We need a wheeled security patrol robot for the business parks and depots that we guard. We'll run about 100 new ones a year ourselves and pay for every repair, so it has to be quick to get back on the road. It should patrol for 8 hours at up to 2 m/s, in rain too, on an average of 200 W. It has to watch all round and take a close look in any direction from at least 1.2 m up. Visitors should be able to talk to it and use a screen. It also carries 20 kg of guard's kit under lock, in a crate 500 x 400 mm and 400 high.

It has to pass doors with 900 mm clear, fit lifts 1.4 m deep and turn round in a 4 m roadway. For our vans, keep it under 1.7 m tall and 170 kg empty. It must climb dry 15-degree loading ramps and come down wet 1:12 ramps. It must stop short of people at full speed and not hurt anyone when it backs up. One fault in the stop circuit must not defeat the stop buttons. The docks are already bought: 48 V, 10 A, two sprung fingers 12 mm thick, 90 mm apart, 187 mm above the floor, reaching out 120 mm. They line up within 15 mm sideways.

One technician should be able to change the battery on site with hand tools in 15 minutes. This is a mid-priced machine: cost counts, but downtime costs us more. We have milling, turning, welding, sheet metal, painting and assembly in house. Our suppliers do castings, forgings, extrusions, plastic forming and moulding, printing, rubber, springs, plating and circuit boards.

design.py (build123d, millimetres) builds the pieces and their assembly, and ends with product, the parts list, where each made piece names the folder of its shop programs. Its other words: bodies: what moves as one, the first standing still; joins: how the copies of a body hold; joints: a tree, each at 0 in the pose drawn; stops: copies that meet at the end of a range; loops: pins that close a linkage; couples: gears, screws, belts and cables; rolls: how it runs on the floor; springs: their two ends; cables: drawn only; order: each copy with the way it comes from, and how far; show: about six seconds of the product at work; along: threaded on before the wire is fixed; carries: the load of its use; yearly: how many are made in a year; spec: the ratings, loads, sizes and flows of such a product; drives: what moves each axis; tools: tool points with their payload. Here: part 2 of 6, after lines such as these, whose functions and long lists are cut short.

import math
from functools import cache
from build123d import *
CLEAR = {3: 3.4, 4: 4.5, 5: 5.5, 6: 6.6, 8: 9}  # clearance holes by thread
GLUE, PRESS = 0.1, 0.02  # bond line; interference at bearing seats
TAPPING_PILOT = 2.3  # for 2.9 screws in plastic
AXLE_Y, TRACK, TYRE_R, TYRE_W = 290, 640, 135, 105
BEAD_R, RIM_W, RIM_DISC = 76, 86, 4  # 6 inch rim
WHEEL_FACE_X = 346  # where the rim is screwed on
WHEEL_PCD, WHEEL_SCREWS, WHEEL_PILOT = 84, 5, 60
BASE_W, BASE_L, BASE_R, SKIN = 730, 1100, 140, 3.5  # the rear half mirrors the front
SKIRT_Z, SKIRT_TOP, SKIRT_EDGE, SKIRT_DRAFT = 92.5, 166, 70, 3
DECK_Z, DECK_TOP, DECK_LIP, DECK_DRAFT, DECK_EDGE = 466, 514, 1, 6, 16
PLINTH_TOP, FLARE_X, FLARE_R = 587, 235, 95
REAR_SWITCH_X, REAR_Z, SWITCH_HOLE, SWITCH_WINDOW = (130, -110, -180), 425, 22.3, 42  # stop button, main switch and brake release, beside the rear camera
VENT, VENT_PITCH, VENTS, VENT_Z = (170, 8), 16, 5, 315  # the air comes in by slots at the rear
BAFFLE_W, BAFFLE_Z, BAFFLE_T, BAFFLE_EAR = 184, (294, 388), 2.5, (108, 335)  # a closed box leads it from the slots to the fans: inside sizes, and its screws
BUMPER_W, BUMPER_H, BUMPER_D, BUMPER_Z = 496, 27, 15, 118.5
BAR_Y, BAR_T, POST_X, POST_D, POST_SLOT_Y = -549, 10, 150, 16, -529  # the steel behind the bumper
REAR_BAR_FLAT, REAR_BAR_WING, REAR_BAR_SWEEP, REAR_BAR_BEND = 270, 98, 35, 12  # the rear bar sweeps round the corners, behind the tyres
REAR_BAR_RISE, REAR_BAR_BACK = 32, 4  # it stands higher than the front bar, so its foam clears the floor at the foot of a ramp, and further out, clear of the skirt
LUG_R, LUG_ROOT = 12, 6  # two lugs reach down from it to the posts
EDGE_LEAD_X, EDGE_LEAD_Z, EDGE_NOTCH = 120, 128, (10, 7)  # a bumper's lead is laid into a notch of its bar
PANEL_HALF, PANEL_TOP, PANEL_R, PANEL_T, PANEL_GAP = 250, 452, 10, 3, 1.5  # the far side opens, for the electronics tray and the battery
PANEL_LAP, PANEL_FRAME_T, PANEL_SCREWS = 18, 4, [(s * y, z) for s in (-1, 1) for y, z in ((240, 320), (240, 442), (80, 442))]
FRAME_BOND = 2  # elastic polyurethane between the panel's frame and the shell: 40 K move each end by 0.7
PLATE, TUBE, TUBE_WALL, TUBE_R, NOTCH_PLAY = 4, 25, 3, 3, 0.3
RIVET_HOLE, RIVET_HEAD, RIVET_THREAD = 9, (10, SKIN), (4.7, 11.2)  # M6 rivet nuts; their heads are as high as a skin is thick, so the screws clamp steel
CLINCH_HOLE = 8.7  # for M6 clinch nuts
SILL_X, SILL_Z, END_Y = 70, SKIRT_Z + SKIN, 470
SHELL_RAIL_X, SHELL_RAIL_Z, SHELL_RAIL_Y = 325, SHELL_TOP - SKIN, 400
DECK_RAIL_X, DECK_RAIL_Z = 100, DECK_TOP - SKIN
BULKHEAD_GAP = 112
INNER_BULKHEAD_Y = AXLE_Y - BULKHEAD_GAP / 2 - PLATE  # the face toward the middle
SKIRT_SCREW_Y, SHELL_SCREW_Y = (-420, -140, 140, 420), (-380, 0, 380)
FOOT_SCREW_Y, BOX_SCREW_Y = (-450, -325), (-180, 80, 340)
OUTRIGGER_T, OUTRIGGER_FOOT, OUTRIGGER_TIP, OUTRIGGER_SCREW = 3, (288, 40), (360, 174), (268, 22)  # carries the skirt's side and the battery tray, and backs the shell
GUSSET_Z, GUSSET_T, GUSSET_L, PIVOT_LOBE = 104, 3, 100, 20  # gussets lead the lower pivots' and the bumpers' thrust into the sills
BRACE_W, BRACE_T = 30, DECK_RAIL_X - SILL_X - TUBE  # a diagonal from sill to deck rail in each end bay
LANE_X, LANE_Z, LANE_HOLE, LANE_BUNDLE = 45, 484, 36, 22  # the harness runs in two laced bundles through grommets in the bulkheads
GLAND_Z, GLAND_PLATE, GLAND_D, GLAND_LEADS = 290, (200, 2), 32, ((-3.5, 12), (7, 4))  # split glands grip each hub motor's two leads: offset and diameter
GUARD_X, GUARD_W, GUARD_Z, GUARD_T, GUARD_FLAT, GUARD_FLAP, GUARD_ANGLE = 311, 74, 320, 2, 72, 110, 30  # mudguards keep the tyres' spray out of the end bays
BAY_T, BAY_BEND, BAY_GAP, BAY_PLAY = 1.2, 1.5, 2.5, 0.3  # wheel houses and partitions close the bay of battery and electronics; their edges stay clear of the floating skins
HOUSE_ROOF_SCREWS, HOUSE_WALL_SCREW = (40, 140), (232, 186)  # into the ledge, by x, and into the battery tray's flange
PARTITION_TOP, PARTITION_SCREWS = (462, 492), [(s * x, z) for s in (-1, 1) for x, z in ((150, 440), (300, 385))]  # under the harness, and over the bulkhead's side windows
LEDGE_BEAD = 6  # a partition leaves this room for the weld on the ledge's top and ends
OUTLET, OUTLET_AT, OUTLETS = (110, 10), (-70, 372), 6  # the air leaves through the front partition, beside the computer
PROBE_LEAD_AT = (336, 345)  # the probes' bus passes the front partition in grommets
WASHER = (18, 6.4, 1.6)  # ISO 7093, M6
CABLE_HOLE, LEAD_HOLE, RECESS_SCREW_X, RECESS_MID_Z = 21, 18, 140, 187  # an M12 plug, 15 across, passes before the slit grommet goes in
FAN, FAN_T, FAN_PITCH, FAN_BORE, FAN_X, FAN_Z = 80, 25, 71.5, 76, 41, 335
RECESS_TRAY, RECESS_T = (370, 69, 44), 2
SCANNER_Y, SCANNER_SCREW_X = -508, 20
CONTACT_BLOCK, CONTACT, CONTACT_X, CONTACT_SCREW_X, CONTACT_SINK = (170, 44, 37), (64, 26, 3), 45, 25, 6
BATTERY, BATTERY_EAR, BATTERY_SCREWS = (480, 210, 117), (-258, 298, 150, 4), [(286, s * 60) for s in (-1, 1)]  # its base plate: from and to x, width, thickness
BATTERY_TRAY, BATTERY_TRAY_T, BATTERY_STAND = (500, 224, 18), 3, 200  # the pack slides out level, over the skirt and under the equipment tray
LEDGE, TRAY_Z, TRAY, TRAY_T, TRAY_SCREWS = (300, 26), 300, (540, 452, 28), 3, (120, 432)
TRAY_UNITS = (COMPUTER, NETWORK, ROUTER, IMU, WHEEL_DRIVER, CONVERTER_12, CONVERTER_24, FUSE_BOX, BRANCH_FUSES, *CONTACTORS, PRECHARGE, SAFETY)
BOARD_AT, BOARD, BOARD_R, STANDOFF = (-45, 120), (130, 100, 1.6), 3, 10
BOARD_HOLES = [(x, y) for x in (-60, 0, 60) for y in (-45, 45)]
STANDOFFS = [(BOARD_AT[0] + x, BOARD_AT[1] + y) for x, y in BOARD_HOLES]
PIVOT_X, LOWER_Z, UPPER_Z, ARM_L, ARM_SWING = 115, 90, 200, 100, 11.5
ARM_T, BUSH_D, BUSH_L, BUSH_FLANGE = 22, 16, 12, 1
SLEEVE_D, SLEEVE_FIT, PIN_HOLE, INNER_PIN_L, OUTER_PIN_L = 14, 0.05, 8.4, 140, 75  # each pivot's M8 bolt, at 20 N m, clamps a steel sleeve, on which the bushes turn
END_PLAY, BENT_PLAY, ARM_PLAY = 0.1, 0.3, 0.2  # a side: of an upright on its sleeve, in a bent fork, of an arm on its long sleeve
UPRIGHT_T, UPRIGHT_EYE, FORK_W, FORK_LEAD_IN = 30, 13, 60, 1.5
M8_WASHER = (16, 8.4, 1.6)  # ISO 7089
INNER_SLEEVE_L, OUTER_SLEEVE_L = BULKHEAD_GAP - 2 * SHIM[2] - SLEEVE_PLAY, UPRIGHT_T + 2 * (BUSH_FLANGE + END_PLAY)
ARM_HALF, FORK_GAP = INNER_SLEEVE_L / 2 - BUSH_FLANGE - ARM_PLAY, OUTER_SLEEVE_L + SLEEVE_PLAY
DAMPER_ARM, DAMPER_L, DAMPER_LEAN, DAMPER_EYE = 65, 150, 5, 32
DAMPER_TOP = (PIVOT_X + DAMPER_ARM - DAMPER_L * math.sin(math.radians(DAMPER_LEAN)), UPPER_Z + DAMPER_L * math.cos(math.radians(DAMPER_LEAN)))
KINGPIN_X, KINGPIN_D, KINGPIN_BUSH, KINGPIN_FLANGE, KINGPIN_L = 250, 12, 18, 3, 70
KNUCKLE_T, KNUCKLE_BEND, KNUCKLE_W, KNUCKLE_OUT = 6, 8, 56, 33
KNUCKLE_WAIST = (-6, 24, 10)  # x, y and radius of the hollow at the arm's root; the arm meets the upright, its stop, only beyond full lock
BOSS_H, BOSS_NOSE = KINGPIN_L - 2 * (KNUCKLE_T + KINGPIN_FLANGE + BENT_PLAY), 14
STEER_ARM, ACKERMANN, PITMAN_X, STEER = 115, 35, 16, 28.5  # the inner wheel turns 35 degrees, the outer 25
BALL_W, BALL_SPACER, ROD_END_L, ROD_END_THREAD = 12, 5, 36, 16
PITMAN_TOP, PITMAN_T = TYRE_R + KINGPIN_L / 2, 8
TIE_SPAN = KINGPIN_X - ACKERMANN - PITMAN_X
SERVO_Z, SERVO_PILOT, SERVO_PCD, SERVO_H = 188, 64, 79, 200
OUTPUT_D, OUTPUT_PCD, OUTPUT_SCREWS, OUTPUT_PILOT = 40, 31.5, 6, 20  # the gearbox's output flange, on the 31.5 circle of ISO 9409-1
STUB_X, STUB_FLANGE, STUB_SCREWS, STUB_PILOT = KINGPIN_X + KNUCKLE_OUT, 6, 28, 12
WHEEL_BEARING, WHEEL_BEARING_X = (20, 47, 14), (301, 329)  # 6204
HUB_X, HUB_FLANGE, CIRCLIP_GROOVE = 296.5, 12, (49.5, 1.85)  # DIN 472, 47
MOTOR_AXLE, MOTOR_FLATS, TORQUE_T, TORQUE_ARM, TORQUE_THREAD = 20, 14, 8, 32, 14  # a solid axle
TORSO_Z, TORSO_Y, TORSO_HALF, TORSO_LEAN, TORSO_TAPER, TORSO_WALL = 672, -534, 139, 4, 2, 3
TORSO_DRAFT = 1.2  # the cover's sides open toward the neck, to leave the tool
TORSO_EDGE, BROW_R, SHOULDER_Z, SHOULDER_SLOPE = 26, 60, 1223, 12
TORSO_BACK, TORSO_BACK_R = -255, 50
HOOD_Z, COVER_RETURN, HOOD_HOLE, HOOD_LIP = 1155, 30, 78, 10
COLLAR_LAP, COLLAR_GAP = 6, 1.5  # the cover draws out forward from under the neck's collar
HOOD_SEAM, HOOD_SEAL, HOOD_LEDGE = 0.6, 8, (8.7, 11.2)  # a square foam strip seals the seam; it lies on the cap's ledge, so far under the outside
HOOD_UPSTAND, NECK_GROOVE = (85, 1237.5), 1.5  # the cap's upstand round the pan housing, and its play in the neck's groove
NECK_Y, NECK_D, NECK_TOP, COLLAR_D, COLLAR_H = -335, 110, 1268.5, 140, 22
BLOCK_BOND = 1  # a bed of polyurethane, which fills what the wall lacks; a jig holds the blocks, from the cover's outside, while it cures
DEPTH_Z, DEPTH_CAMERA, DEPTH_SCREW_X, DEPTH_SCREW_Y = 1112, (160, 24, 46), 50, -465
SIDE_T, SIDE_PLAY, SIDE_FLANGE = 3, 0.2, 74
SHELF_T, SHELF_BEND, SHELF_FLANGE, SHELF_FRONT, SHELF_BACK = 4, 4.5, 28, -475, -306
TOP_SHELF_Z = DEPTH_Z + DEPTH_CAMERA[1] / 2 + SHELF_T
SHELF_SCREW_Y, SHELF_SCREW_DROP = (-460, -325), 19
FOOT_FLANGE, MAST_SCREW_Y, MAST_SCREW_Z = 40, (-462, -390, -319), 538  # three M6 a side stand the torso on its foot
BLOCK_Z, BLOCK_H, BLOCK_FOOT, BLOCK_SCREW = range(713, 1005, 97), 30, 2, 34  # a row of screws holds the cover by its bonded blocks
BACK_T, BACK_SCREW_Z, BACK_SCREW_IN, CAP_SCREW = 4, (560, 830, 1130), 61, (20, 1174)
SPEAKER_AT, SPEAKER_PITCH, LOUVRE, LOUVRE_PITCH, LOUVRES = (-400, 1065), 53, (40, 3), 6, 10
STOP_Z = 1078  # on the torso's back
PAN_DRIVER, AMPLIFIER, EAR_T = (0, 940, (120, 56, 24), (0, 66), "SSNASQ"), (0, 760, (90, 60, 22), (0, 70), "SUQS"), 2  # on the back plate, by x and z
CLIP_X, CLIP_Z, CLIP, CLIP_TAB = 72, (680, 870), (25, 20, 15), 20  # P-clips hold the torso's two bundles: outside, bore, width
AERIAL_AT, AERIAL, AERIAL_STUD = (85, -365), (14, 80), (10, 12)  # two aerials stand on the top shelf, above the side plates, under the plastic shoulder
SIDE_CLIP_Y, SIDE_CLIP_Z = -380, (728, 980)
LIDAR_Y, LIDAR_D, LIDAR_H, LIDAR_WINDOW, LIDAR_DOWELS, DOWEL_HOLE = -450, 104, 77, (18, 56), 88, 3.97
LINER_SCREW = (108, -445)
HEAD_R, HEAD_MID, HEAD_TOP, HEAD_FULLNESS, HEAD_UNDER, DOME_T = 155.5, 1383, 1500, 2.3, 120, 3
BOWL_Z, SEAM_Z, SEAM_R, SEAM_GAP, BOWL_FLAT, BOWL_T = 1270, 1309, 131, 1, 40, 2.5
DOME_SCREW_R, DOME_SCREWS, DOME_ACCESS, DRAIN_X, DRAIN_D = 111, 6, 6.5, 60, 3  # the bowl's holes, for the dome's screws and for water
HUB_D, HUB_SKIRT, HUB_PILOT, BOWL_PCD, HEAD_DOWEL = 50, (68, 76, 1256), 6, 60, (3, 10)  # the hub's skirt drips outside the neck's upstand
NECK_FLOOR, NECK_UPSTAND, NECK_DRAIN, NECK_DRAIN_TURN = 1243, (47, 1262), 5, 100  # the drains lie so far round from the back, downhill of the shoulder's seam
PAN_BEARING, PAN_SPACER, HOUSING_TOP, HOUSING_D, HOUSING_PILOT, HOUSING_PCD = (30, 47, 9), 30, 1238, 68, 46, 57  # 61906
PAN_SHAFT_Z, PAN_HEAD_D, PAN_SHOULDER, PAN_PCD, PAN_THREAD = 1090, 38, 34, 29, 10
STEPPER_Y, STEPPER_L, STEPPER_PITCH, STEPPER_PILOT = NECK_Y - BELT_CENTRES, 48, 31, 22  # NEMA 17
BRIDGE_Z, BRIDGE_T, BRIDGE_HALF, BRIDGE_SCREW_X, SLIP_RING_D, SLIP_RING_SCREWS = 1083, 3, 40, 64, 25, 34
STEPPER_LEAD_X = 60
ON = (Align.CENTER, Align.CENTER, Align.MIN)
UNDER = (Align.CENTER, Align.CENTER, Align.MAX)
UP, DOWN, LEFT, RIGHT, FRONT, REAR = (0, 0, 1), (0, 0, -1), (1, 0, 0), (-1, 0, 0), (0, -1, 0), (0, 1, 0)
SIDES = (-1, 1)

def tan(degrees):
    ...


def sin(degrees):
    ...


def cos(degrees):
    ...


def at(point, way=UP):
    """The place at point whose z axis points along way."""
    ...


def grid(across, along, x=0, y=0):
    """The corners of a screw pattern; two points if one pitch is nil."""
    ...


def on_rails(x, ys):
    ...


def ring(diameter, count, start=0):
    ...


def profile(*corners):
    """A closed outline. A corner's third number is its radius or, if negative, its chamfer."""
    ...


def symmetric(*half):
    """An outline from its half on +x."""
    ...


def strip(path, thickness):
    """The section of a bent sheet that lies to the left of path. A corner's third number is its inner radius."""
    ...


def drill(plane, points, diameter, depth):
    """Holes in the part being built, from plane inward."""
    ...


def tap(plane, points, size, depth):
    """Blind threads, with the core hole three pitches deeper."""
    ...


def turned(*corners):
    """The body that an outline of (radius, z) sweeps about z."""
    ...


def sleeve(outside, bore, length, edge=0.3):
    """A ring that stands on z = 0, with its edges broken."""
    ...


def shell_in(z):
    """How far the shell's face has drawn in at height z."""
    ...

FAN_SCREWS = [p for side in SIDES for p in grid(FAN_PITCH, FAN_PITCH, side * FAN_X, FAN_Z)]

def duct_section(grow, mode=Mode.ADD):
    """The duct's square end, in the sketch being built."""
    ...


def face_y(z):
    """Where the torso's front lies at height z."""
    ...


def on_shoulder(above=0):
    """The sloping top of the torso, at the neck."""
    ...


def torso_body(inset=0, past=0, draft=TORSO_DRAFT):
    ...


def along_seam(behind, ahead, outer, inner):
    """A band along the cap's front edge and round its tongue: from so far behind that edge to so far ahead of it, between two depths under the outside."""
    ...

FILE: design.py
def make_shoulder_cap():
    """Its tongue fills the cover's cut-out under the neck's collar, and carries an upstand round the pan housing."""
    pad = Plane.XZ.offset(TORSO_WALL / 2 - TORSO_BACK)
    with BuildPart() as tongue:
        with Locations((0, NECK_Y + COLLAR_LAP, HEAD_MID)):
            Cylinder((COLLAR_D - HOOD_SEAM) / 2, HEAD_MID - HOOD_Z, align=UNDER)
        split(bisect_by=Plane.XZ.offset(-HOOD_SEAM - NECK_Y))
        split(bisect_by=Plane(on_shoulder()), keep=Keep.BOTTOM)
        with Locations((0, NECK_Y, HOOD_UPSTAND[1])):
            Cylinder(HOOD_UPSTAND[0] / 2, HOOD_UPSTAND[1] - HOOD_Z, align=UNDER)
        split(bisect_by=Plane(on_shoulder(-TORSO_WALL)))
    with BuildPart() as cap:
        add(torso_body(draft=-TORSO_DRAFT))
        add(torso_body(TORSO_WALL, 20, -TORSO_DRAFT), mode=Mode.SUBTRACT)
        split(bisect_by=Plane.XZ.offset(-HOOD_SEAM / 2 - NECK_Y), keep=Keep.BOTTOM)
        split(bisect_by=Plane.XY.offset(HOOD_Z))
        add(tongue.part)
        add(along_seam(TORSO_WALL, 0, TORSO_WALL - 1, HOOD_LEDGE[1]))  # a step leads down to the seal's ledge, under the cover's edge
        add(along_seam(TORSO_WALL, HOOD_LIP, *HOOD_LEDGE))
        drill(Plane.XY.offset(HEAD_MID), [(0, NECK_Y)], HOOD_HOLE, HEAD_MID - HOOD_Z)
        with BuildSketch(pad):  # it bears on the back plate
            with Locations((0, CAP_SCREW[1])):
                SlotOverall(2 * CAP_SCREW[0] + 16, 16)
        extrude(amount=TORSO_WALL / 2 + SIDE_PLAY + SIDE_T)
        drill(pad.offset(10), grid(2 * CAP_SCREW[0], 0, y=CAP_SCREW[1]), CLEAR[4], 20)
    return cap.part


def make_shoulder_seal():  # drawn at its free thickness
    return along_seam(0, HOOD_SEAL, HOOD_LEDGE[0] - HOOD_SEAL, HOOD_LEDGE[0])


def make_neck():
    """Built about the pan axis. Its web holds the upper bearing down; an upstand round the shaft and two drains keep rain from it."""
    seat, flare = Pos(0, -NECK_Y, 0) * on_shoulder(COLLAR_GAP - 0.1), (COLLAR_D - NECK_D) / 2
    with BuildPart() as neck:
        for part, rise in ((0, 0), (0.02, 2), (0.52, 7), (0.84, 13.5), (1.03, COLLAR_H)):  # the collar sweeps in from the sloping shoulder
            with BuildSketch(Plane(Pos(0, 0, rise) * Pos(0, 0, seat.position.Z) * Rot(SHOULDER_SLOPE, 0, 0))):
                Ellipse(COLLAR_D / 2 - part * flare, (COLLAR_D / 2 - part * flare) / cos(SHOULDER_SLOPE))
        loft()
        with Locations((0, 0, NECK_TOP)):
            Cylinder(NECK_D / 2, 70, align=UNDER)
        split(bisect_by=Plane(seat * Pos(0, 0, 0.1)))
        drill(Plane.XY.offset(NECK_TOP), [(0, 0)], NECK_D - 6, NECK_TOP - NECK_FLOOR)
        with Locations((0, 0, NECK_FLOOR)):
            Cylinder(NECK_UPSTAND[0] / 2, NECK_UPSTAND[1] - NECK_FLOOR, align=ON)
        drill(Plane.XY.offset(HOUSING_TOP), [(0, 0)], HOUSING_D + 0.5, 40)
        drill(Plane.XY.offset(NECK_TOP), [(0, 0)], PAN_HEAD_D + 3, 40)
        drill(Plane.XY.offset(NECK_TOP), ring(HOUSING_PCD, 3, 90), CLEAR[4], 40)
        with Locations((0, 0, HOOD_UPSTAND[1] + NECK_GROOVE - 40)):  # for the cap's upstand
            add(make_ring(HOOD_UPSTAND[0] + 2 * NECK_GROOVE, HOOD_HOLE - 2 * NECK_GROOVE, 40), mode=Mode.SUBTRACT)
        for side in SIDES:
            drill(Rot(0, 0, side * NECK_DRAIN_TURN) * at((0, COLLAR_D / 2, NECK_FLOOR + NECK_DRAIN / 2 - 0.5), REAR), [(0, 0)], NECK_DRAIN, flare + 6)
    return neck.part


# ---------------------------------------------------------------- head covers
@cache
def head_body(inset=0):
    """The full ellipsoid of the head, about the pan axis."""
    points = []
    for k in range(-8, 9):
        high = HEAD_TOP - HEAD_MID if k > 0 else HEAD_UNDER
        way = (cos(k * 11.25) if abs(k) < 8 else 0, abs(sin(k * 11.25)))
        size = (way[0] ** HEAD_FULLNESS + way[1] ** HEAD_FULLNESS) ** (-1 / HEAD_FULLNESS)
        normal = Vector(way[0] ** (HEAD_FULLNESS - 1) / HEAD_R, math.copysign(way[1] ** (HEAD_FULLNESS - 1), k) / high).normalized()
        points.append(Vector(HEAD_R * size * way[0], HEAD_MID + math.copysign(high * size * way[1], k)) - normal * inset)
    with BuildPart() as body:
        with BuildSketch(Plane.XZ):
            with BuildLine():
                Spline(*points, tangents=((1, 0), (-1, 0)))
                Line(points[-1], points[0])
            make_face()
        revolve(axis=Axis.Z)
    return body.part


def make_dome():
    with BuildPart() as dome:
        add(head_body())
        add(head_body(DOME_T), mode=Mode.SUBTRACT)
        split(bisect_by=Plane.XY.offset(SEAM_Z + SEAM_GAP))
    return dome.part


@cache
def bowl_body(inset=0, past=0):
    rise, reach = SEAM_Z - BOWL_Z, SEAM_R - BOWL_FLAT
    radius = (reach**2 + rise**2) / (2 * rise)
    rim = (BOWL_FLAT + math.sqrt((radius - inset) ** 2 - (radius - rise - past) ** 2), SEAM_Z + past)
    with BuildPart() as body:
        with BuildSketch(Plane.XZ):
            with BuildLine():
                Polyline(rim, (0, rim[1]), (0, BOWL_Z + inset), (BOWL_FLAT, BOWL_Z + inset))
                TangentArc((BOWL_FLAT, BOWL_Z + inset), rim, tangent=(1, 0))
            make_face()
        revolve(axis=Axis.Z)
    return body.part


def bowl_cuts():
    with BuildSketch() as cuts:
        Circle(HUB_D / 2 + 0.4)
        with Locations(*ring(BOWL_PCD, 4)):
            Circle(CLEAR[3] / 2)
        with Locations(*ring(2 * DOME_SCREW_R, DOME_SCREWS, 90)):
            Circle(DOME_ACCESS / 2)
        with Locations(*grid(2 * DRAIN_X, 0)):
            Circle(DRAIN_D / 2)
    return cuts.sketch


def make_head_bowl():
    with BuildPart() as bowl:
        add(bowl_body())
        add(bowl_body(BOWL_T, 15), mode=Mode.SUBTRACT)
        with BuildSketch(Plane.XY.offset(BOWL_Z)):
            add(bowl_cuts())
        extrude(amount=SEAM_Z - BOWL_Z, mode=Mode.SUBTRACT)
    return bowl.part


# ---------------------------------------------------------------- frame, all of it
def make_bulkhead():
    notch, sill_top, splash = TUBE / 2 + NOTCH_PLAY, SILL_Z + TUBE, GUARD_X - GUARD_W / 2 - 1
    lobe, step, rail_foot = (PIVOT_X - 14, PIVOT_X + PIVOT_LOBE, LOWER_Z - 14), SHELL_RAIL_X - TUBE / 2, DECK_RAIL_Z - TUBE
    with BuildPart() as plate:
        with BuildSketch(Plane.XZ):
            add(symmetric(
                (SILL_X - notch, SILL_Z), (SILL_X - notch, sill_top), (SILL_X + notch, sill_top), (SILL_X + notch, SILL_Z),
                (lobe[0], SILL_Z, 3), (lobe[0], lobe[2], 8), (lobe[1], lobe[2], 12), (lobe[1], TRAY_Z, 30),
                (splash, TRAY_Z, 3), (splash, GUARD_Z), (GUARD_X + 10, GUARD_Z), (GUARD_X + 10, 418, 10),
                (step + TUBE, 430, 10), (step + TUBE, SHELL_RAIL_Z - TUBE), (step, SHELL_RAIL_Z - TUBE), (step, SHELL_RAIL_Z - 4),
                (step - 12, SHELL_RAIL_Z - 4, 3), (step - 12, DECK_RAIL_Z, 8),
                (DECK_RAIL_X + notch, DECK_RAIL_Z), (DECK_RAIL_X + notch, rail_foot), (DECK_RAIL_X - notch, rail_foot), (DECK_RAIL_X - notch, DECK_RAIL_Z)))
            for z, width, height in ((156, 170, 42), (240, 170, 76), (388, 270, 140)):  # for the steering arm, for lightness, and for the air duct
                with Locations((0, z)):
                    RectangleRounded(width, height, 15, mode=Mode.SUBTRACT)
            for side in SIDES:
                add(profile((side * 165, 485, 10), (side * 165, 385, 10), (side * 215, 385, 10), (side * 280, 432, 10), (side * 280, 485, 10)), mode=Mode.SUBTRACT)
            with Locations(*[(s * x, z) for s in SIDES for x, z in ((PIVOT_X, LOWER_Z), (PIVOT_X, UPPER_Z), DAMPER_TOP)]):
                Circle(PIN_HOLE / 2, mode=Mode.SUBTRACT)
            with Locations(*grid(2 * LANE_X, 0, y=LANE_Z)):
                Circle(LANE_HOLE / 2, mode=Mode.SUBTRACT)
        extrude(amount=PLATE / 2, both=True)
        drill(Plane.XZ.offset(PLATE / 2), PARTITION_SCREWS, 4, PLATE)
    return plate.part


def rail(half_length, holes):
    """Square tube along y, its face with the rivet nuts on z = 0."""
    with BuildPart() as tube:
        with BuildSketch(Plane.XZ):
            with Locations((0, -TUBE / 2)):
                RectangleRounded(TUBE, TUBE, TUBE_R)
                Rectangle(TUBE - 2 * TUBE_WALL, TUBE - 2 * TUBE_WALL, mode=Mode.SUBTRACT)
        extrude(amount=half_length, both=True)
        drill(Plane.XY, [(0, y) for y in holes], RIVET_HOLE, TUBE_WALL + 1)
    return tube.part


def make_sill():
    return rail(END_Y, SKIRT_SCREW_Y)


def make_shell_rail():
    return rail(SHELL_RAIL_Y, SHELL_SCREW_Y)


def make_deck_rail():
    return rail(END_Y, FOOT_SCREW_Y + BOX_SCREW_Y)


def make_end_plate():
    wide, narrow = POST_X + 22, DECK_RAIL_X + 20
    with BuildPart() as plate:
        with BuildSketch(Plane.XZ):
            add(symmetric((wide, SILL_Z + 0.5, 8), (wide, 210, 15), (narrow, 260, 15), (narrow, DECK_RAIL_Z, 3)))
            with Locations((0, 432)):
                RectangleRounded(180, 80, 15, mode=Mode.SUBTRACT)
            with Locations((0, 250)):
                RectangleRounded(160, 56, 15, mode=Mode.SUBTRACT)
            with Locations((0, RECESS_MID_Z), *grid(2 * CONTACT_X, 0, y=RECESS_MID_Z), (EDGE_LEAD_X, EDGE_LEAD_Z)):
                Circle(LEAD_HOLE / 2, mode=Mode.SUBTRACT)
            with Locations(*grid(2 * FAN_X, 0, y=FAN_Z)):
                Circle(FAN_BORE / 2, mode=Mode.SUBTRACT)
        extrude(amount=PLATE)
        face = Plane.XZ.offset(PLATE)
        drill(face, FAN_SCREWS + grid(2 * BAFFLE_EAR[0], 0, y=BAFFLE_EAR[1]), 4, PLATE)
        drill(face, grid(2 * RECESS_SCREW_X, 0, y=RECESS_MID_Z), 4, PLATE)
        drill(face, grid(2 * POST_X, 0, y=BUMPER_Z), CLEAR[8], PLATE)
    return plate.part


SILL_OUT, END_BAY = SILL_X + TUBE / 2, END_Y - INNER_BULKHEAD_Y - BULKHEAD_GAP - 2 * PLATE


def make_pivot_gusset():
    """Its edge along the sill lies on x = 0, its edge on the bulkhead on y = 0."""
    reach = PIVOT_X + PIVOT_LOBE - SILL_OUT
    with BuildPart() as gusset:
        with BuildSketch():
            add(profile((0, 0), (reach, 0), (reach, 8, 3), (8, GUSSET_L, 3), (0, GUSSET_L)))
        extrude(amount=GUSSET_T / 2, both=True)
    return gusset.part


def make_end_gusset():
    """The same across an end bay, from the bulkhead to the end plate behind the bumper's post."""
    near, far = PIVOT_X + PIVOT_LOBE - SILL_OUT, POST_X + POST_D - SILL_OUT
    with BuildPart() as gusset:
        with BuildSketch():
            add(profile((0, 0), (near, 0), (far, END_BAY - 10, 5), (far, END_BAY), (0, END_BAY)))
        extrude(amount=GUSSET_T / 2, both=True)
    return gusset.part


def make_brace():
    """Flat bar between the sill's outer face and the deck rail's inner one; it stands on the end gusset."""
    low, high, inner, outer = GUSSET_Z + GUSSET_T, DECK_RAIL_Z - 5, END_Y - END_BAY + 6, END_Y - 6
    with BuildPart() as brace:
        with BuildSketch(Plane.YZ):
            add(profile((outer - BRACE_W, low), (outer, low), (inner + BRACE_W, high), (inner, high)))
        extrude(amount=BRACE_T / 2, both=True)
    return brace.part


def make_servo_plate():
    with BuildPart() as plate:
        Box(160, BULKHEAD_GAP, PLATE, align=UNDER)
        drill(Plane.XY, [(0, 0)], SERVO_PILOT + 0.3, PLATE)
        drill(Plane.XY, ring(SERVO_PCD, 4, 45), CLEAR[5], PLATE)
    return plate.part


def make_gland_plate():
    with BuildPart() as plate:
        Box(GLAND_PLATE[0], BULKHEAD_GAP, GLAND_PLATE[1], align=ON)
        drill(Plane.XY.offset(GLAND_PLATE[1]), grid(2 * SILL_X, 0), GLAND_D + 0.3, GLAND_PLATE[1])
    return plate.part


def make_outrigger():
    """An angle from the sill outward: its foot lies on the skirt's floor, its web under the battery tray."""
    (toe, foot), (tip, top) = OUTRIGGER_FOOT, OUTRIGGER_TIP
    with BuildPart() as arm:
        with BuildSketch(Plane.YZ.offset(SILL_OUT)):
            add(strip([(0, top), (0, SILL_Z, 3.5), (foot, SILL_Z)], OUTRIGGER_T))
        extrude(amount=tip - SILL_OUT)
        with BuildSketch(Plane.XZ):
            add(symmetric((2 * tip, 0), (2 * tip, 2 * top)))
            add(profile((SILL_OUT, SILL_Z), (toe, SILL_Z), (toe, SILL_Z + 11, 2), (toe + 30, SILL_Z + 11, 10), (tip, top - 18, 10), (tip, top, 2), (SILL_OUT, top)), mode=Mode.SUBTRACT)
            with Locations(((SILL_OUT + toe) / 2 + 10, top - 34)):
                SlotOverall(180, 36)
        extrude(amount=-foot, mode=Mode.SUBTRACT)
        drill(Plane.XY.offset(SILL_Z + OUTRIGGER_T), [OUTRIGGER_SCREW], RIVET_HOLE, OUTRIGGER_T)
    return arm.part


def make_ledge():
    """Its welded edge lies on y = 0."""
    with BuildPart() as ledge:
        with BuildSketch():
            add(symmetric((LEDGE[0] / 2, 0), (LEDGE[0] / 2, LEDGE[1], 6)))
        extrude(amount=-PLATE)
        drill(Plane.XY, [(side * x, INNER_BULKHEAD_Y - TRAY_SCREWS[1] / 2) for side in SIDES for x in (TRAY_SCREWS[0] / 2, *HOUSE_ROOF_SCREWS)], 4, PLATE)
    return ledge.part


def make_mudguard():
    """Its top lies on z = 0; its flap hangs toward -y, and its other end meets the partition."""
    tip = (-GUARD_FLAT - GUARD_FLAP * cos(GUARD_ANGLE), -GUARD_FLAP * sin(GUARD_ANGLE))
    with BuildPart() as guard:
        with BuildSketch(Plane.YZ):
            add(strip([(AXLE_Y - INNER_BULKHEAD_Y - BAY_PLAY, 0), (-GUARD_FLAT, 0, 2.5), tip], GUARD_T))
        extrude(amount=GUARD_W / 2, both=True)
    return guard.part


HOUSE_Y, HOUSE_TOP = BATTERY_TRAY[1] / 2, TRAY_Z - PLATE


def bay_side(z):
    """Where the edge of a wheel house or partition lies at height z."""
    return BASE_W / 2 - SKIN - BAY_GAP - max(shell_in(z), (SKIRT_TOP - z) * tan(SKIRT_DRAFT))


@cache
def make_left_wheel_house():
    """As it stands behind the left front wheel: a wall from the skirt's floor past the battery, and a roof from there to the partition."""
    low, sill, wall = SILL_Z + BAY_GAP / 2, SILL_Z + TUBE + 1, Plane.XZ.offset(HOUSE_Y + BAY_T)
    with BuildPart() as house:
        with BuildSketch(Plane.YZ):
            add(strip([(BAY_T + BAY_PLAY - INNER_BULKHEAD_Y, HOUSE_TOP), (-HOUSE_Y, HOUSE_TOP, BAY_BEND), (-HOUSE_Y, low)][::-1], BAY_T))
        extrude(amount=BASE_W / 2)
        with BuildSketch(Plane.XZ):
            add(profile((BAY_PLAY / 2, sill), (SILL_OUT + 1, sill), (SILL_OUT + 1, low), (bay_side(low), low, SKIRT_EDGE - SKIN - 1), (bay_side(SKIRT_TOP), SKIRT_TOP),
                        (bay_side(HOUSE_TOP), HOUSE_TOP - 10), (bay_side(HOUSE_TOP), HOUSE_TOP), (BAY_PLAY / 2, HOUSE_TOP)))
        extrude(amount=INNER_BULKHEAD_Y, mode=Mode.INTERSECT)
        drill(wall, [HOUSE_WALL_SCREW], CLEAR[4], BAY_T)
        drill(Plane.XY.offset(HOUSE_TOP), [(x, -TRAY_SCREWS[1] / 2) for x in HOUSE_ROOF_SCREWS], CLEAR[4], BAY_T)
        drill(Plane.XY.offset(HOUSE_TOP), [(TRAY_SCREWS[0] / 2, -TRAY_SCREWS[1] / 2)], CLEAR[5], BAY_T)  # for the tip of the tray's screw
    return house.part


def make_right_wheel_house():
    with BuildPart() as house:
        add(mirror(make_left_wheel_house(), Plane.YZ, mode=Mode.PRIVATE))
    return house.part


def partition():
    """The outline that closes an inner bulkhead's windows and the gaps beside it, down to the wheel houses."""
    (middle, top), ledge, low = PARTITION_TOP, LEDGE[0] / 2 + LEDGE_BEAD, HOUSE_TOP - BAY_T
    rail_foot, rail_side, frame = SHELL_RAIL_Z - TUBE - 1, SHELL_RAIL_X - TUBE / 2 - 14, PANEL_TOP - PANEL_LAP - 3
    inside = bay_side(frame) - FRAME_BOND - PANEL_FRAME_T
    with BuildSketch() as outline:
        add(symmetric((ledge, TRAY_Z + LEDGE_BEAD), (ledge, low), (bay_side(low), low), (bay_side(frame), frame), (inside, frame), (inside, rail_foot, 3),
                      (rail_side, rail_foot), (rail_side, top, 5), (ledge, top, 5), (ledge - 20, middle, 5)))
        with Locations(*PARTITION_SCREWS):
            Circle(CLEAR[4] / 2, mode=Mode.SUBTRACT)
        with Locations(*grid(2 * DAMPER_TOP[0], 0, y=DAMPER_TOP[1])):  # for the heads of the dampers' pins
            Circle(M8_WASHER[0] / 2, mode=Mode.SUBTRACT)
    return outline.sketch


def make_front_partition():
    with BuildPart() as plate:
        with BuildSketch(Plane.XZ):
            add(partition())
            with Locations(OUTLET_AT), GridLocations(0, VENT_PITCH, 1, OUTLETS):
                SlotOverall(*OUTLET, mode=Mode.SUBTRACT)
            with Locations(*grid(2 * PROBE_LEAD_AT[0], 0, y=PROBE_LEAD_AT[1])):
                Circle(LEAD_HOLE / 2, mode=Mode.SUBTRACT)
        extrude(amount=-BAY_T)
    return plate.part


def make_rear_partition():
    with BuildPart() as plate:
        with BuildSketch(Plane.XZ):
            add(partition())
            duct_section(BAY_PLAY, Mode.SUBTRACT)
        extrude(amount=BAY_T)
    return plate.part


def channel(width, height, thickness, radius):
    """The section of a U that stands on its web."""
    return strip([(-width / 2, height), (-width / 2, 0, radius), (width / 2, 0, radius), (width / 2, height)], thickness)


def make_battery_tray():
    """A channel that guides the pack; a tongue toward the opening takes its two screws."""
    (length, width, height), (_, tip, tongue, _) = BATTERY_TRAY, BATTERY_EAR
    with BuildPart() as tray:
        with BuildSketch(Plane.YZ.offset(BATTERY[0] / 2 - length)):
            add(channel(width, height, BATTERY_TRAY_T, 3.5))
        extrude(amount=length)
        with BuildSketch():
            with Locations((tip, 0)):
                RectangleRounded(length / 4, tongue, 6, align=(Align.MAX, Align.CENTER))
        extrude(amount=BATTERY_TRAY_T)
        with BuildSketch():
            RectangleRounded(2 * SILL_X - 40, width - 60, 15)
            with Locations(*grid(2 * SILL_X + 170, width / 2 - 12)):
                RectangleRounded(130, 64, 15)
        extrude(amount=BATTERY_TRAY_T, mode=Mode.SUBTRACT)
        drill(Plane.XY.offset(BATTERY_TRAY_T), BATTERY_SCREWS, CLINCH_HOLE, BATTERY_TRAY_T)
        drill(Plane.XZ.offset(width / 2), grid(2 * HOUSE_WALL_SCREW[0], 0, y=HOUSE_WALL_SCREW[1] - OUTRIGGER_TIP[1]), 4, width)
    return tray.part


def make_battery_stand():
    """Stands on a sill at z = 0."""
    height = OUTRIGGER_TIP[1] - SILL_Z - TUBE
    with BuildPart() as stand:
        with BuildSketch(Plane.YZ):
            with Locations((0, height / 2)):
                Rectangle(BATTERY_STAND, height)
                SlotOverall(BATTERY_STAND - 50, height - 24, mode=Mode.SUBTRACT)
        extrude(amount=BATTERY_TRAY_T / 2, both=True)
    return stand.part


def make_battery_keeper():
    """A bridge across the tray's far end: the pack stops on it, with its base plate caught underneath."""
    half, gap = BATTERY[1] / 2 - 2, BATTERY_EAR[2] / 2 + 1
    with BuildPart() as keeper:
        with BuildSketch(Plane.YZ):
            add(symmetric((gap, BATTERY_EAR[3] + 0.3), (gap, 0), (half, 0), (half, BATTERY_TRAY[2], 5)))
        extrude(amount=-BATTERY_TRAY_T)
    return keeper.part


def unit_screws(unit):
    return grid(*unit[3], *unit[:2])


def make_equipment_tray():
    top = Plane.XY.offset(TRAY_T)
    with BuildPart() as tray:
        with BuildSketch(Plane.XZ):
            add(channel(TRAY[0], TRAY[2], TRAY_T, 3.5))
        extrude(amount=TRAY[1] / 2, both=True)
        with BuildSketch():  # the corners are notched to pass the dampers' pins
            with Locations(*grid(*TRAY[:2])):
                RectangleRounded(24, 32, 3)
        extrude(amount=TRAY[2], mode=Mode.SUBTRACT)
        drill(top, grid(*TRAY_SCREWS), CLEAR[4], TRAY_T)
        drill(top, [p for unit in TRAY_UNITS for p in unit_screws(unit)], CLEAR[4], TRAY_T)
        drill(top, STANDOFFS, CLEAR[3], TRAY_T)
    return tray.part

def make_control_board():
    with BuildPart() as board:
        with BuildSketch():
            RectangleRounded(BOARD[0], BOARD[1], BOARD_R)
            with Locations(*BOARD_HOLES):
                Circle(1.6, mode=Mode.SUBTRACT)
        extrude(amount=BOARD[2])
    return board.part


def make_recess_tray():
    """The black lining of the low recess. Its back lies on y = 0, its floor's top on z = 0."""
    width, depth, height = RECESS_TRAY
    with BuildPart() as tray:
        with BuildSketch(Plane.YZ):
            add(strip([(-depth, -RECESS_T), (0, -RECESS_T, 2.5), (0, height, 2.5), (-height, height)], RECESS_T))
        extrude(amount=width / 2, both=True)
        drill(Plane.XY, grid(2 * SCANNER_SCREW_X, 0, y=SCANNER_Y + END_Y + PLATE), CLEAR[3], RECESS_T)
        back = Plane.XZ.offset(RECESS_T)
        drill(back, grid(2 * RECESS_SCREW_X, 0, y=RECESS_MID_Z - SKIRT_TOP), CLEAR[4], RECESS_T)
        drill(back, [(x, RECESS_MID_Z - SKIRT_TOP) for x in (-CONTACT_X, 0, CONTACT_X)], CABLE_HOLE, RECESS_T)
    return tray.part


def make_contact_block():
    """Stands on the rear tray's floor, in the tray's coordinates; the contacts lie on its outer face."""
    width, depth, height = CONTACT_BLOCK
    face = Plane.XZ.offset(RECESS_TRAY[1])
    with BuildPart() as block:
        with BuildSketch(Plane.YZ.offset(-width / 2)):
            with Locations((-RECESS_TRAY[1], 0)):
                add(profile((0, 0), (depth, 0), (depth, 12, -2), (14, 12, 3), (14, height, -2), (0, height)))
        extrude(amount=width)
        drill(face, grid(2 * CONTACT_X, 0, y=RECESS_MID_Z - SKIRT_TOP), LEAD_HOLE, 20)  # for the leads
        drill(face, [p for s in SIDES for p in grid(2 * CONTACT_SCREW_X, 0, s * CONTACT_X, RECESS_MID_Z - SKIRT_TOP)], TAPPING_PILOT, 14)
        drill(at((0, 0, 0), DOWN), grid(2 * SCANNER_SCREW_X, 0, y=-SCANNER_Y - END_Y - PLATE), TAPPING_PILOT, 12)
    return block.part


def make_charging_contact():
    with BuildPart() as contact:
        with BuildSketch():
            RectangleRounded(CONTACT[0], CONTACT[1], 4)
            with Locations(*grid(2 * CONTACT_SCREW_X, 0)):
                Circle(CLEAR[3] / 2, mode=Mode.SUBTRACT)
        extrude(amount=CONTACT[2])
        lead_in(Pos(0, 0, CONTACT[2]), grid(2 * CONTACT_SCREW_X, 0), CLEAR[3], (CONTACT_SINK - CLEAR[3]) / 2)  # the screws lie flush
    return contact.part


def bar_cuts(drop=0):
    """The notch for the lead and, so far under its middle, the threads for the posts' screws, in the bar being built."""
    with BuildSketch(Plane.XZ) as notch:
        with Locations((EDGE_LEAD_X, 1 - BUMPER_H / 2)):
            SlotOverall(2 * EDGE_NOTCH[1], EDGE_NOTCH[0], rotation=90)
    extrude(notch.sketch, amount=BAR_T, mode=Mode.SUBTRACT)
    drill(Plane.XZ.offset(BAR_T), grid(2 * POST_X, 0, y=-drop), 8, BAR_T)


def make_bumper_bar():
    with BuildPart() as bar:
        with BuildSketch(Plane.XZ):
            RectangleRounded(BUMPER_W - 6, BUMPER_H - 2, 3)
        extrude(amount=BAR_T)
        bar_cuts()
    return bar.part


def rear_bar_plan(wing, thickness):
    """What lies on the rear bar's back, y = 0, and is so thick toward -y."""
    tip = (REAR_BAR_FLAT + wing * cos(REAR_BAR_SWEEP), wing * sin(REAR_BAR_SWEEP))
    return strip([tip, (REAR_BAR_FLAT, 0, REAR_BAR_BEND), (-REAR_BAR_FLAT, 0, REAR_BAR_BEND), (-tip[0], tip[1])], thickness)


def make_rear_bar():
    half = BUMPER_H / 2 - 1
    with BuildPart() as bar:
        with BuildSketch():
            add(rear_bar_plan(REAR_BAR_WING, BAR_T))
        extrude(amount=half, both=True)
        with BuildSketch(Plane.XZ):
            with Locations(*grid(2 * POST_X, 0, y=-REAR_BAR_RISE / 2)):
                SlotCenterToCenter(REAR_BAR_RISE, 2 * LUG_R, rotation=90)
        extrude(amount=BAR_T)
        fillet([bar.edges().sort_by_distance((s * POST_X + t * LUG_R, -BAR_T / 2, -half))[0] for s in SIDES for t in SIDES], LUG_ROOT)
        bar_cuts(REAR_BAR_RISE)
    return bar.part


def make_bumper_post(longer=0):
    return sleeve(POST_D, 8.5, longer - BAR_Y - END_Y - PLATE, 0.5)


def make_rear_post():
    return make_bumper_post(REAR_BAR_BACK)


# ---------------------------------------------------------------- suspension and steering
def lead_in(plane, points, diameter, size=0.5):
    """A chamfer at the mouths of bores in the part being built."""
    with Locations(*[plane * Pos(*p) for p in points]):
        Cone(diameter / 2 - size, diameter / 2 + size, 2 * size, align=UNDER, mode=Mode.SUBTRACT)


def make_wishbone():
    """The inner pivot lies on the y axis."""
    eye, base, fork, gap = ARM_T / 2, ARM_HALF, FORK_W / 2, FORK_GAP / 2
    root = DAMPER_ARM - 17
    half = [(-eye, base, 2), (eye + 3, base, 6), (root + 4, fork, 15), (ARM_L + eye, fork, 2), (ARM_L + eye, gap, -FORK_LEAD_IN), (root, gap, 6)]
    with BuildPart() as arm:
        with BuildSketch():
            add(profile(*half, *[(x, -y, r) for x, y, r in reversed(half)]))
            with Locations((eye + 13, 0)):
                SlotOverall(56, 22, rotation=90, mode=Mode.SUBTRACT)
        extrude(amount=eye, both=True)
        drill(at((0, base, 0), REAR), [(0, 0)], BUSH_D, 2 * base)
        drill(at((0, fork, 0), REAR), [(DAMPER_ARM, 0), (ARM_L, 0)], PIN_HOLE, FORK_W)
        for way in (FRONT, REAR):
            lead_in(at(Vector(way) * base, way), [(0, 0)], BUSH_D)
            lead_in(at(Vector(way) * fork, way), [(DAMPER_ARM, 0), (ARM_L, 0)], PIN_HOLE)
    return arm.part


def upright(kingpin):
    """The lower pivot lies on the y axis. The front one has a kingpin's bore, the rear one takes a hub motor's axle."""
    span, mid, reach = UPPER_Z - LOWER_Z, TYRE_R - LOWER_Z, KINGPIN_X - PIVOT_X - ARM_L
    nose, eye = reach + BOSS_NOSE, UPRIGHT_EYE
    with BuildPart() as body:
        with BuildSketch(Plane.XZ):
            add(profile((-eye, -eye, eye - 1), (eye, -eye, eye - 1), (eye, mid - BOSS_H / 2, 7.5), (nose, mid - BOSS_H / 2, 1), (nose, mid + BOSS_H / 2, 1),
                        (eye, mid + BOSS_H / 2, 7.5), (eye, span + eye, eye - 1), (-eye, span + eye, eye - 1)))
        extrude(amount=UPRIGHT_T / 2, both=True)
        drill(Plane.XZ.offset(UPRIGHT_T / 2), [(0, 0), (0, span)], BUSH_D, UPRIGHT_T)
        for way in (FRONT, REAR):
            for z in (0, span):
                lead_in(at((0, way[1] * UPRIGHT_T / 2, z), way), [(0, 0)], BUSH_D)
        if kingpin:
            drill(Plane.XY.offset(mid + BOSS_H / 2), [(reach, 0)], KINGPIN_BUSH, BOSS_H)
            for way in (UP, DOWN):
                lead_in(at((reach, 0, mid + way[2] * BOSS_H / 2), way), [(0, 0)], KINGPIN_BUSH)
        else:
            drill(at((nose, 0, mid), LEFT), [(0, 0)], MOTOR_AXLE, nose + eye)
            lead_in(at((nose, 0, mid), LEFT), [(0, 0)], MOTOR_AXLE)
            tap(at((-eye, 0, mid + TORQUE_ARM), RIGHT), [(0, 0)], 8, TORQUE_THREAD)
    return body.part


def make_front_upright():
    return upright(True)


def make_rear_upright():
    return upright(False)


def make_torque_plate():
    with BuildPart() as plate:
        with BuildSketch():
            add(symmetric((17, -18, 10), (17, 10, 8), (11, TORQUE_ARM + 11, 9)))
            with Locations((0, TORQUE_ARM)):
                Circle(4.2, mode=Mode.SUBTRACT)
        extrude(amount=TORQUE_T)
        with BuildSketch():
            Circle(MOTOR_AXLE / 2 + 0.15)
            Rectangle(MOTOR_FLATS + 0.2, 2 * MOTOR_AXLE, mode=Mode.INTERSECT)
        extrude(amount=TORQUE_T, mode=Mode.SUBTRACT)
    return plate.part


def knuckle(hand):
    """The kingpin lies on z, the axle on x; the steering arm reaches toward hand * y."""
    top, half, flat = KINGPIN_L / 2, KNUCKLE_W / 2, KNUCKLE_OUT - KNUCKLE_T - KNUCKLE_BEND - 3
    jaw = [(KNUCKLE_OUT, half), (KNUCKLE_OUT, -half), (flat, -half), (-15, -9, 12)]
    arm = [(-15, 9, 12), KNUCKLE_WAIST, (-ACKERMANN - 13, STEER_ARM + 12, 10), (-ACKERMANN + 9, STEER_ARM + 12, 10), (flat - 1, half + 10, 10), (flat - 1, half)]
    with BuildPart() as plan:
        for corners, way in ((jaw + arm, 1), (jaw + [(-15, 9, 12), (flat, half)], -1)):
            with BuildSketch():
                add(profile(*[(c[0], hand * c[1], *c[2:]) for c in corners]))
            extrude(amount=way * top)
    with BuildPart() as body:
        with BuildSketch(Plane.XZ):
            add(strip([(-60, -top), (KNUCKLE_OUT, -top, KNUCKLE_BEND), (KNUCKLE_OUT, top, KNUCKLE_BEND), (-60, top)], KNUCKLE_T))
        extrude(amount=2 * STEER_ARM, both=True)
        add(plan.part, mode=Mode.INTERSECT)
        drill(Plane.XY.offset(top), [(0, 0)], KINGPIN_D + 0.1, KINGPIN_L)
        drill(Plane.XY.offset(top), [(-ACKERMANN, hand * STEER_ARM)], 8.2, KNUCKLE_T)
        drill(Plane.YZ.offset(KNUCKLE_OUT), [(0, 0)], STUB_PILOT + 0.1, KNUCKLE_T)
        drill(Plane.YZ.offset(KNUCKLE_OUT), grid(STUB_SCREWS, STUB_SCREWS), 6, KNUCKLE_T)
    return body.part


def make_left_knuckle():
    return knuckle(1)


def make_right_knuckle():
    with BuildPart() as body:
        add(mirror(knuckle(1), Plane.XZ, mode=Mode.PRIVATE))
    return body.part


STUB_COLLAR, STUB_SEAT = WHEEL_BEARING_X[0] - STUB_X, WHEEL_BEARING_X[1] + WHEEL_BEARING[2] - 0.5 - STUB_X
STUB_END = STUB_SEAT + 18


def make_stub_axle():
    """Its flange's back lies on z = 0."""
    seat, flange = WHEEL_BEARING[0] / 2, KNUCKLE_W / 2 - 1
    with BuildPart() as axle:
        add(turned((0, -5), (STUB_PILOT / 2, -5, -0.5), (STUB_PILOT / 2, 0), (flange, 0, -0.5), (flange, STUB_FLANGE, -0.5), (13.5, STUB_FLANGE), (13.5, STUB_COLLAR, -0.3),
                   (seat, STUB_COLLAR), (seat, STUB_SEAT, -1), (4.75, STUB_SEAT), (4.75, STUB_SEAT + 3), (6, STUB_SEAT + 3), (6, STUB_END, -1), (0, STUB_END)))
        drill(Plane.XY.offset(STUB_FLANGE), grid(STUB_SCREWS, STUB_SCREWS), CLEAR[6], STUB_FLANGE)
    return axle.part


def make_front_hub():
    """The wheel's face lies on z = 0, the bearings below it."""
    inner, seat, flange = HUB_X - WHEEL_FACE_X, (WHEEL_BEARING[1] - PRESS) / 2, HUB_FLANGE
    groove, lip = WHEEL_BEARING_X[0] - WHEEL_FACE_X, WHEEL_BEARING_X[1] + WHEEL_BEARING[2] - WHEEL_FACE_X
    with BuildPart() as hub:
        add(turned((seat, inner, -0.8), (30, inner, -0.5), (30, -flange), (49, -flange, -0.5), (49, 0, -0.5), (WHEEL_PILOT / 2 - 0.05, 0), (WHEEL_PILOT / 2 - 0.05, RIM_DISC, -0.8),
                   (20, RIM_DISC, -0.5), (20, lip), (seat, lip), (seat, groove), (CIRCLIP_GROOVE[0] / 2, groove), (CIRCLIP_GROOVE[0] / 2, groove - CIRCLIP_GROOVE[1]),
                       (seat, groove - CIRCLIP_GROOVE[1])))
        drill(Plane.XY, ring(WHEEL_PCD, WHEEL_SCREWS), 6, flange)
    return hub.part


def make_hub_spacer():
    """Its ends bear on the inner rings; its collar centres it in the hub until the axle is in."""
    length, bore, collar = WHEEL_BEARING_X[1] - WHEEL_BEARING_X[0] - WHEEL_BEARING[2], WHEEL_BEARING[0] / 2 + 0.1, WHEEL_BEARING[1] / 2 - 0.5
    return turned((bore, 0, -0.8), (13.5, 0, -0.3), (13.5, 2), (collar, 2, -0.3), (collar, length - 2, -0.3), (13.5, length - 2), (13.5, length, -0.3), (bore, length, -0.8))


def make_damper_spacer():
    return sleeve(SLEEVE_D + 5, SLEEVE_D + 0.5, (INNER_SLEEVE_L - DAMPER_EYE) / 2 - ARM_PLAY)


def make_inner_sleeve():
    return sleeve(SLEEVE_D - SLEEVE_FIT, PIN_HOLE, INNER_SLEEVE_L)


def make_outer_sleeve():
    return sleeve(SLEEVE_D - SLEEVE_FIT, PIN_HOLE, OUTER_SLEEVE_L)


def make_steering_arm():
    """Its top lies on z = 0, against the servo's output flange on the z axis."""
    with BuildPart() as arm:
        with BuildSketch():
            add(symmetric((24, -24, 22), (24, 20, 20), (14, STEER_ARM - 45, 30), (PITMAN_X + 11, STEER_ARM - 14, 10), (PITMAN_X + 11, STEER_ARM + 11, 10)))
        extrude(amount=-PITMAN_T)
        drill(Plane.XY, [(0, 0)], OUTPUT_PILOT, PITMAN_T)
        drill(Plane.XY, ring(OUTPUT_PCD, OUTPUT_SCREWS), CLEAR[5], PITMAN_T)
        drill(Plane.XY, grid(2 * PITMAN_X, 0, y=STEER_ARM), 8, PITMAN_T)
    return arm.part


TIE_ROD_L, TIE_THREAD = TIE_SPAN - 2 * (ROD_END_L - 13), 22


def make_tie_rod():
    end = TIE_ROD_L / 2
    half = [(0, end), (4, end, -0.8), (4, end - TIE_THREAD), (3.1, end - TIE_THREAD), (3.1, end - TIE_THREAD - 3), (6, end - TIE_THREAD - 3, -0.5)]
    return turned(*half, *[(c[0], -c[1], *c[2:]) for c in reversed(half)])


# ---------------------------------------------------------------- the torso's skeleton
SIDE_HALF = TORSO_HALF - TORSO_WALL - SIDE_PLAY  # the side plates' outer faces at TORSO_Z
SIDE_BACK = TORSO_BACK - TORSO_WALL - SIDE_PLAY
BACK_Y = SIDE_BACK - SIDE_T  # the back plate's outer face
SHELF_SCREW_Z = (PLINTH_TOP - SHELF_SCREW_DROP, TOP_SHELF_Z - SHELF_SCREW_DROP)
SIDE_PLACE = {s: Pos(s * SIDE_HALF, 0, TORSO_Z) * Rot(0, -s * TORSO_TAPER, 0) for s in SIDES}  # a side plate's own coordinates


def side_x(z, inward=0):
    """Where a side plate's outer face lies at height z, or a face so far inside it."""
    return SIDE_HALF - inward / cos(TORSO_TAPER) - (z - TORSO_Z) * tan(TORSO_TAPER)


def on_side(side, y, z, inward=0):
    """A place on a side plate: its z axis points out."""
    return SIDE_PLACE[side] * at((-side * inward, y, (z - TORSO_Z) / cos(TORSO_TAPER)), (side, 0, 0))


def block_y(z):
    return face_y(z) + (TORSO_WALL + BLOCK_BOND + BLOCK_SCREW) / cos(TORSO_LEAN)


def back_screw(side, z):
    point = (SIDE_PLACE[side] * Pos(-side * BACK_SCREW_IN, 0, z - TORSO_Z)).position
    return point.X, point.Z


SIDE_SCREWS = [(y, z) for z in SHELF_SCREW_Z for y in SHELF_SCREW_Y] + [(block_y(z), z) for z in BLOCK_Z]


@cache
def make_left_side():
    """Its outer face lies on x = 0, and TORSO_Z on z = 0."""
    up = lambda z: (z - TORSO_Z) / cos(TORSO_TAPER)
    edge = lambda z: face_y(z) + TORSO_EDGE + 1.5
    low, high, slot = up(DECK_TOP + 4), up(HOOD_Z + 7), up(PLINTH_TOP + 4)
    with BuildPart() as plate:
        with BuildSketch(Plane.XY.offset(low)):
            add(strip([(0, TORSO_Y), (0, SIDE_BACK, TORSO_BACK_R - TORSO_WALL - SIDE_PLAY - SIDE_T), (-SIDE_FLANGE, SIDE_BACK)], SIDE_T))
        extrude(amount=high - low)
        with BuildSketch(Plane.YZ):
            add(profile((TORSO_Y, low), (SHELF_FRONT - 2, low), (SHELF_FRONT - 2, slot, 3), (edge(TORSO_Z), slot), (edge(TORSO_Z), 0),
                        (edge(HOOD_Z - 25), up(HOOD_Z - 25)), (edge(HOOD_Z) + 14, high), (TORSO_Y, high)))
            with Locations((SPEAKER_AT[0], up(SPEAKER_AT[1]))), GridLocations(0, LOUVRE_PITCH, 1, LOUVRES):
                SlotOverall(*LOUVRE)
        extrude(amount=-SIDE_T, mode=Mode.SUBTRACT)
        drill(Plane.YZ, [(y, up(z)) for y, z in SIDE_SCREWS] + [(SIDE_CLIP_Y, up(z)) for z in SIDE_CLIP_Z], CLEAR[4], SIDE_T)
        drill(Plane.YZ, [(y, up(MAST_SCREW_Z)) for y in MAST_SCREW_Y], CLEAR[6], SIDE_T)
        drill(Plane.YZ, grid(SPEAKER_PITCH, SPEAKER_PITCH, SPEAKER_AT[0], up(SPEAKER_AT[1])), 3, SIDE_T)
        drill(Plane.XZ.offset(-BACK_Y), [(-BACK_SCREW_IN, z - TORSO_Z) for z in BACK_SCREW_Z], CLEAR[4], SIDE_T)
    return plate.part


def make_right_side():
    with BuildPart() as plate:
        add(mirror(make_left_side(), Plane.YZ, mode=Mode.PRIVATE))
    return plate.part


def shelf(z, way, screw_z, flange=SHELF_FLANGE, screw_y=SHELF_SCREW_Y, hole=4):
    """A channel between the side plates: the back of its web lies at z, its flanges point up (way 1) or down."""
    tip = z + way * flange
    root_x, tip_x = side_x(z, SIDE_T), side_x(tip, SIDE_T)
    with BuildPart() as body:
        with BuildSketch(Plane.XZ.offset(-SHELF_BACK)):
            add(strip([(-tip_x, tip), (-root_x, z, SHELF_BEND), (root_x, z, SHELF_BEND), (tip_x, tip)][::way], SHELF_T))
        extrude(amount=SHELF_BACK - SHELF_FRONT)
        for side in SIDES:
            for y in screw_y:
                drill(on_side(side, y, screw_z), [(0, 0)], hole, SIDE_T + SHELF_T + 1)
    return body.part


def make_torso_foot():
    with BuildPart() as foot:
        add(shelf(DECK_TOP, 1, MAST_SCREW_Z, FOOT_FLANGE, MAST_SCREW_Y, CLINCH_HOLE))
        drill(Plane.XY.offset(DECK_TOP + SHELF_T), on_rails(DECK_RAIL_X, FOOT_SCREW_Y), CLEAR[6], SHELF_T)
    return foot.part


def make_lidar_shelf():
    top = Plane.XY.offset(PLINTH_TOP)
    with BuildPart() as body:
        add(shelf(PLINTH_TOP, -1, SHELF_SCREW_Z[0]))
        drill(top, [(0, LIDAR_Y)], WASHER[0] + 3, SHELF_T)  # the lidar's screw lifts out with the liner
        drill(top, grid(2 * LINER_SCREW[0], 0, y=LINER_SCREW[1]), 4, SHELF_T)
        drill(top, grid(LIDAR_DOWELS, 0, y=LIDAR_Y), DOWEL_HOLE, SHELF_T)
    return body.part


def make_top_shelf():
    top = Plane.XY.offset(TOP_SHELF_Z)
    with BuildPart() as body:
        add(shelf(TOP_SHELF_Z, -1, SHELF_SCREW_Z[1]))
        with BuildSketch(top):
            with Locations((0, NECK_Y)):
                Circle(HOUSING_PILOT / 2 + 0.1)
                with Locations(*ring(HOUSING_PCD, 4, 45)):
                    Circle(CLEAR[4] / 2)
            with Locations((0, STEPPER_Y)):  # slots, to tension the belt
                SlotCenterToCenter(4, STEPPER_PILOT + 0.5, rotation=90)
                with Locations(*grid(STEPPER_PITCH, STEPPER_PITCH)):
                    SlotCenterToCenter(4, CLEAR[3], rotation=90)
            with Locations(*grid(2 * DEPTH_SCREW_X, 0, y=DEPTH_SCREW_Y)):
                Circle(CLEAR[3] / 2)
            with Locations((STEPPER_LEAD_X, STEPPER_Y)):
                Circle(LEAD_HOLE / 2)
            with Locations(*grid(2 * AERIAL_AT[0], 0, y=AERIAL_AT[1])):
                Circle(AERIAL_STUD[0] / 2 + 0.25)
        extrude(amount=-SHELF_T, mode=Mode.SUBTRACT)
        drill(top, grid(2 * BRIDGE_SCREW_X, 0, y=NECK_Y), 4, SHELF_T)
    return body.part


def make_back_plate():
    low, shoulder, top = DECK_TOP + 4, HOOD_Z + 5, CAP_SCREW[1] + 12
    outside = Plane.XZ.offset(-BACK_Y + BACK_T)
    with BuildPart() as plate:
        with BuildSketch(Plane.XZ.offset(-BACK_Y)):
            add(symmetric((side_x(low) - 50, low, 3), (side_x(shoulder) - 50, shoulder, 10), (CAP_SCREW[0] + 20, top, 10)))
        extrude(amount=BACK_T)
        drill(outside, [back_screw(s, z) for s in SIDES for z in BACK_SCREW_Z] + grid(2 * CAP_SCREW[0], 0, y=CAP_SCREW[1]), 4, BACK_T)
        drill(outside, unit_screws(PAN_DRIVER) + unit_screws(AMPLIFIER) + on_rails(CLIP_X - CLIP_TAB, CLIP_Z), 4, BACK_T)
        drill(outside, [(0, STOP_Z)], SWITCH_HOLE, BACK_T)
    return plate.part


BLOCK_CORNER, BLOCK_WALL = TORSO_EDGE - TORSO_WALL - BLOCK_BOND, SIDE_T + SIDE_PLAY - BLOCK_BOND
BLOCK_HEEL = BLOCK_WALL - BLOCK_CORNER - BLOCK_FOOT
BLOCK_FACE = [(-BLOCK_SCREW, BLOCK_HEEL), (-BLOCK_SCREW, BLOCK_WALL, BLOCK_CORNER), (9, BLOCK_WALL)]
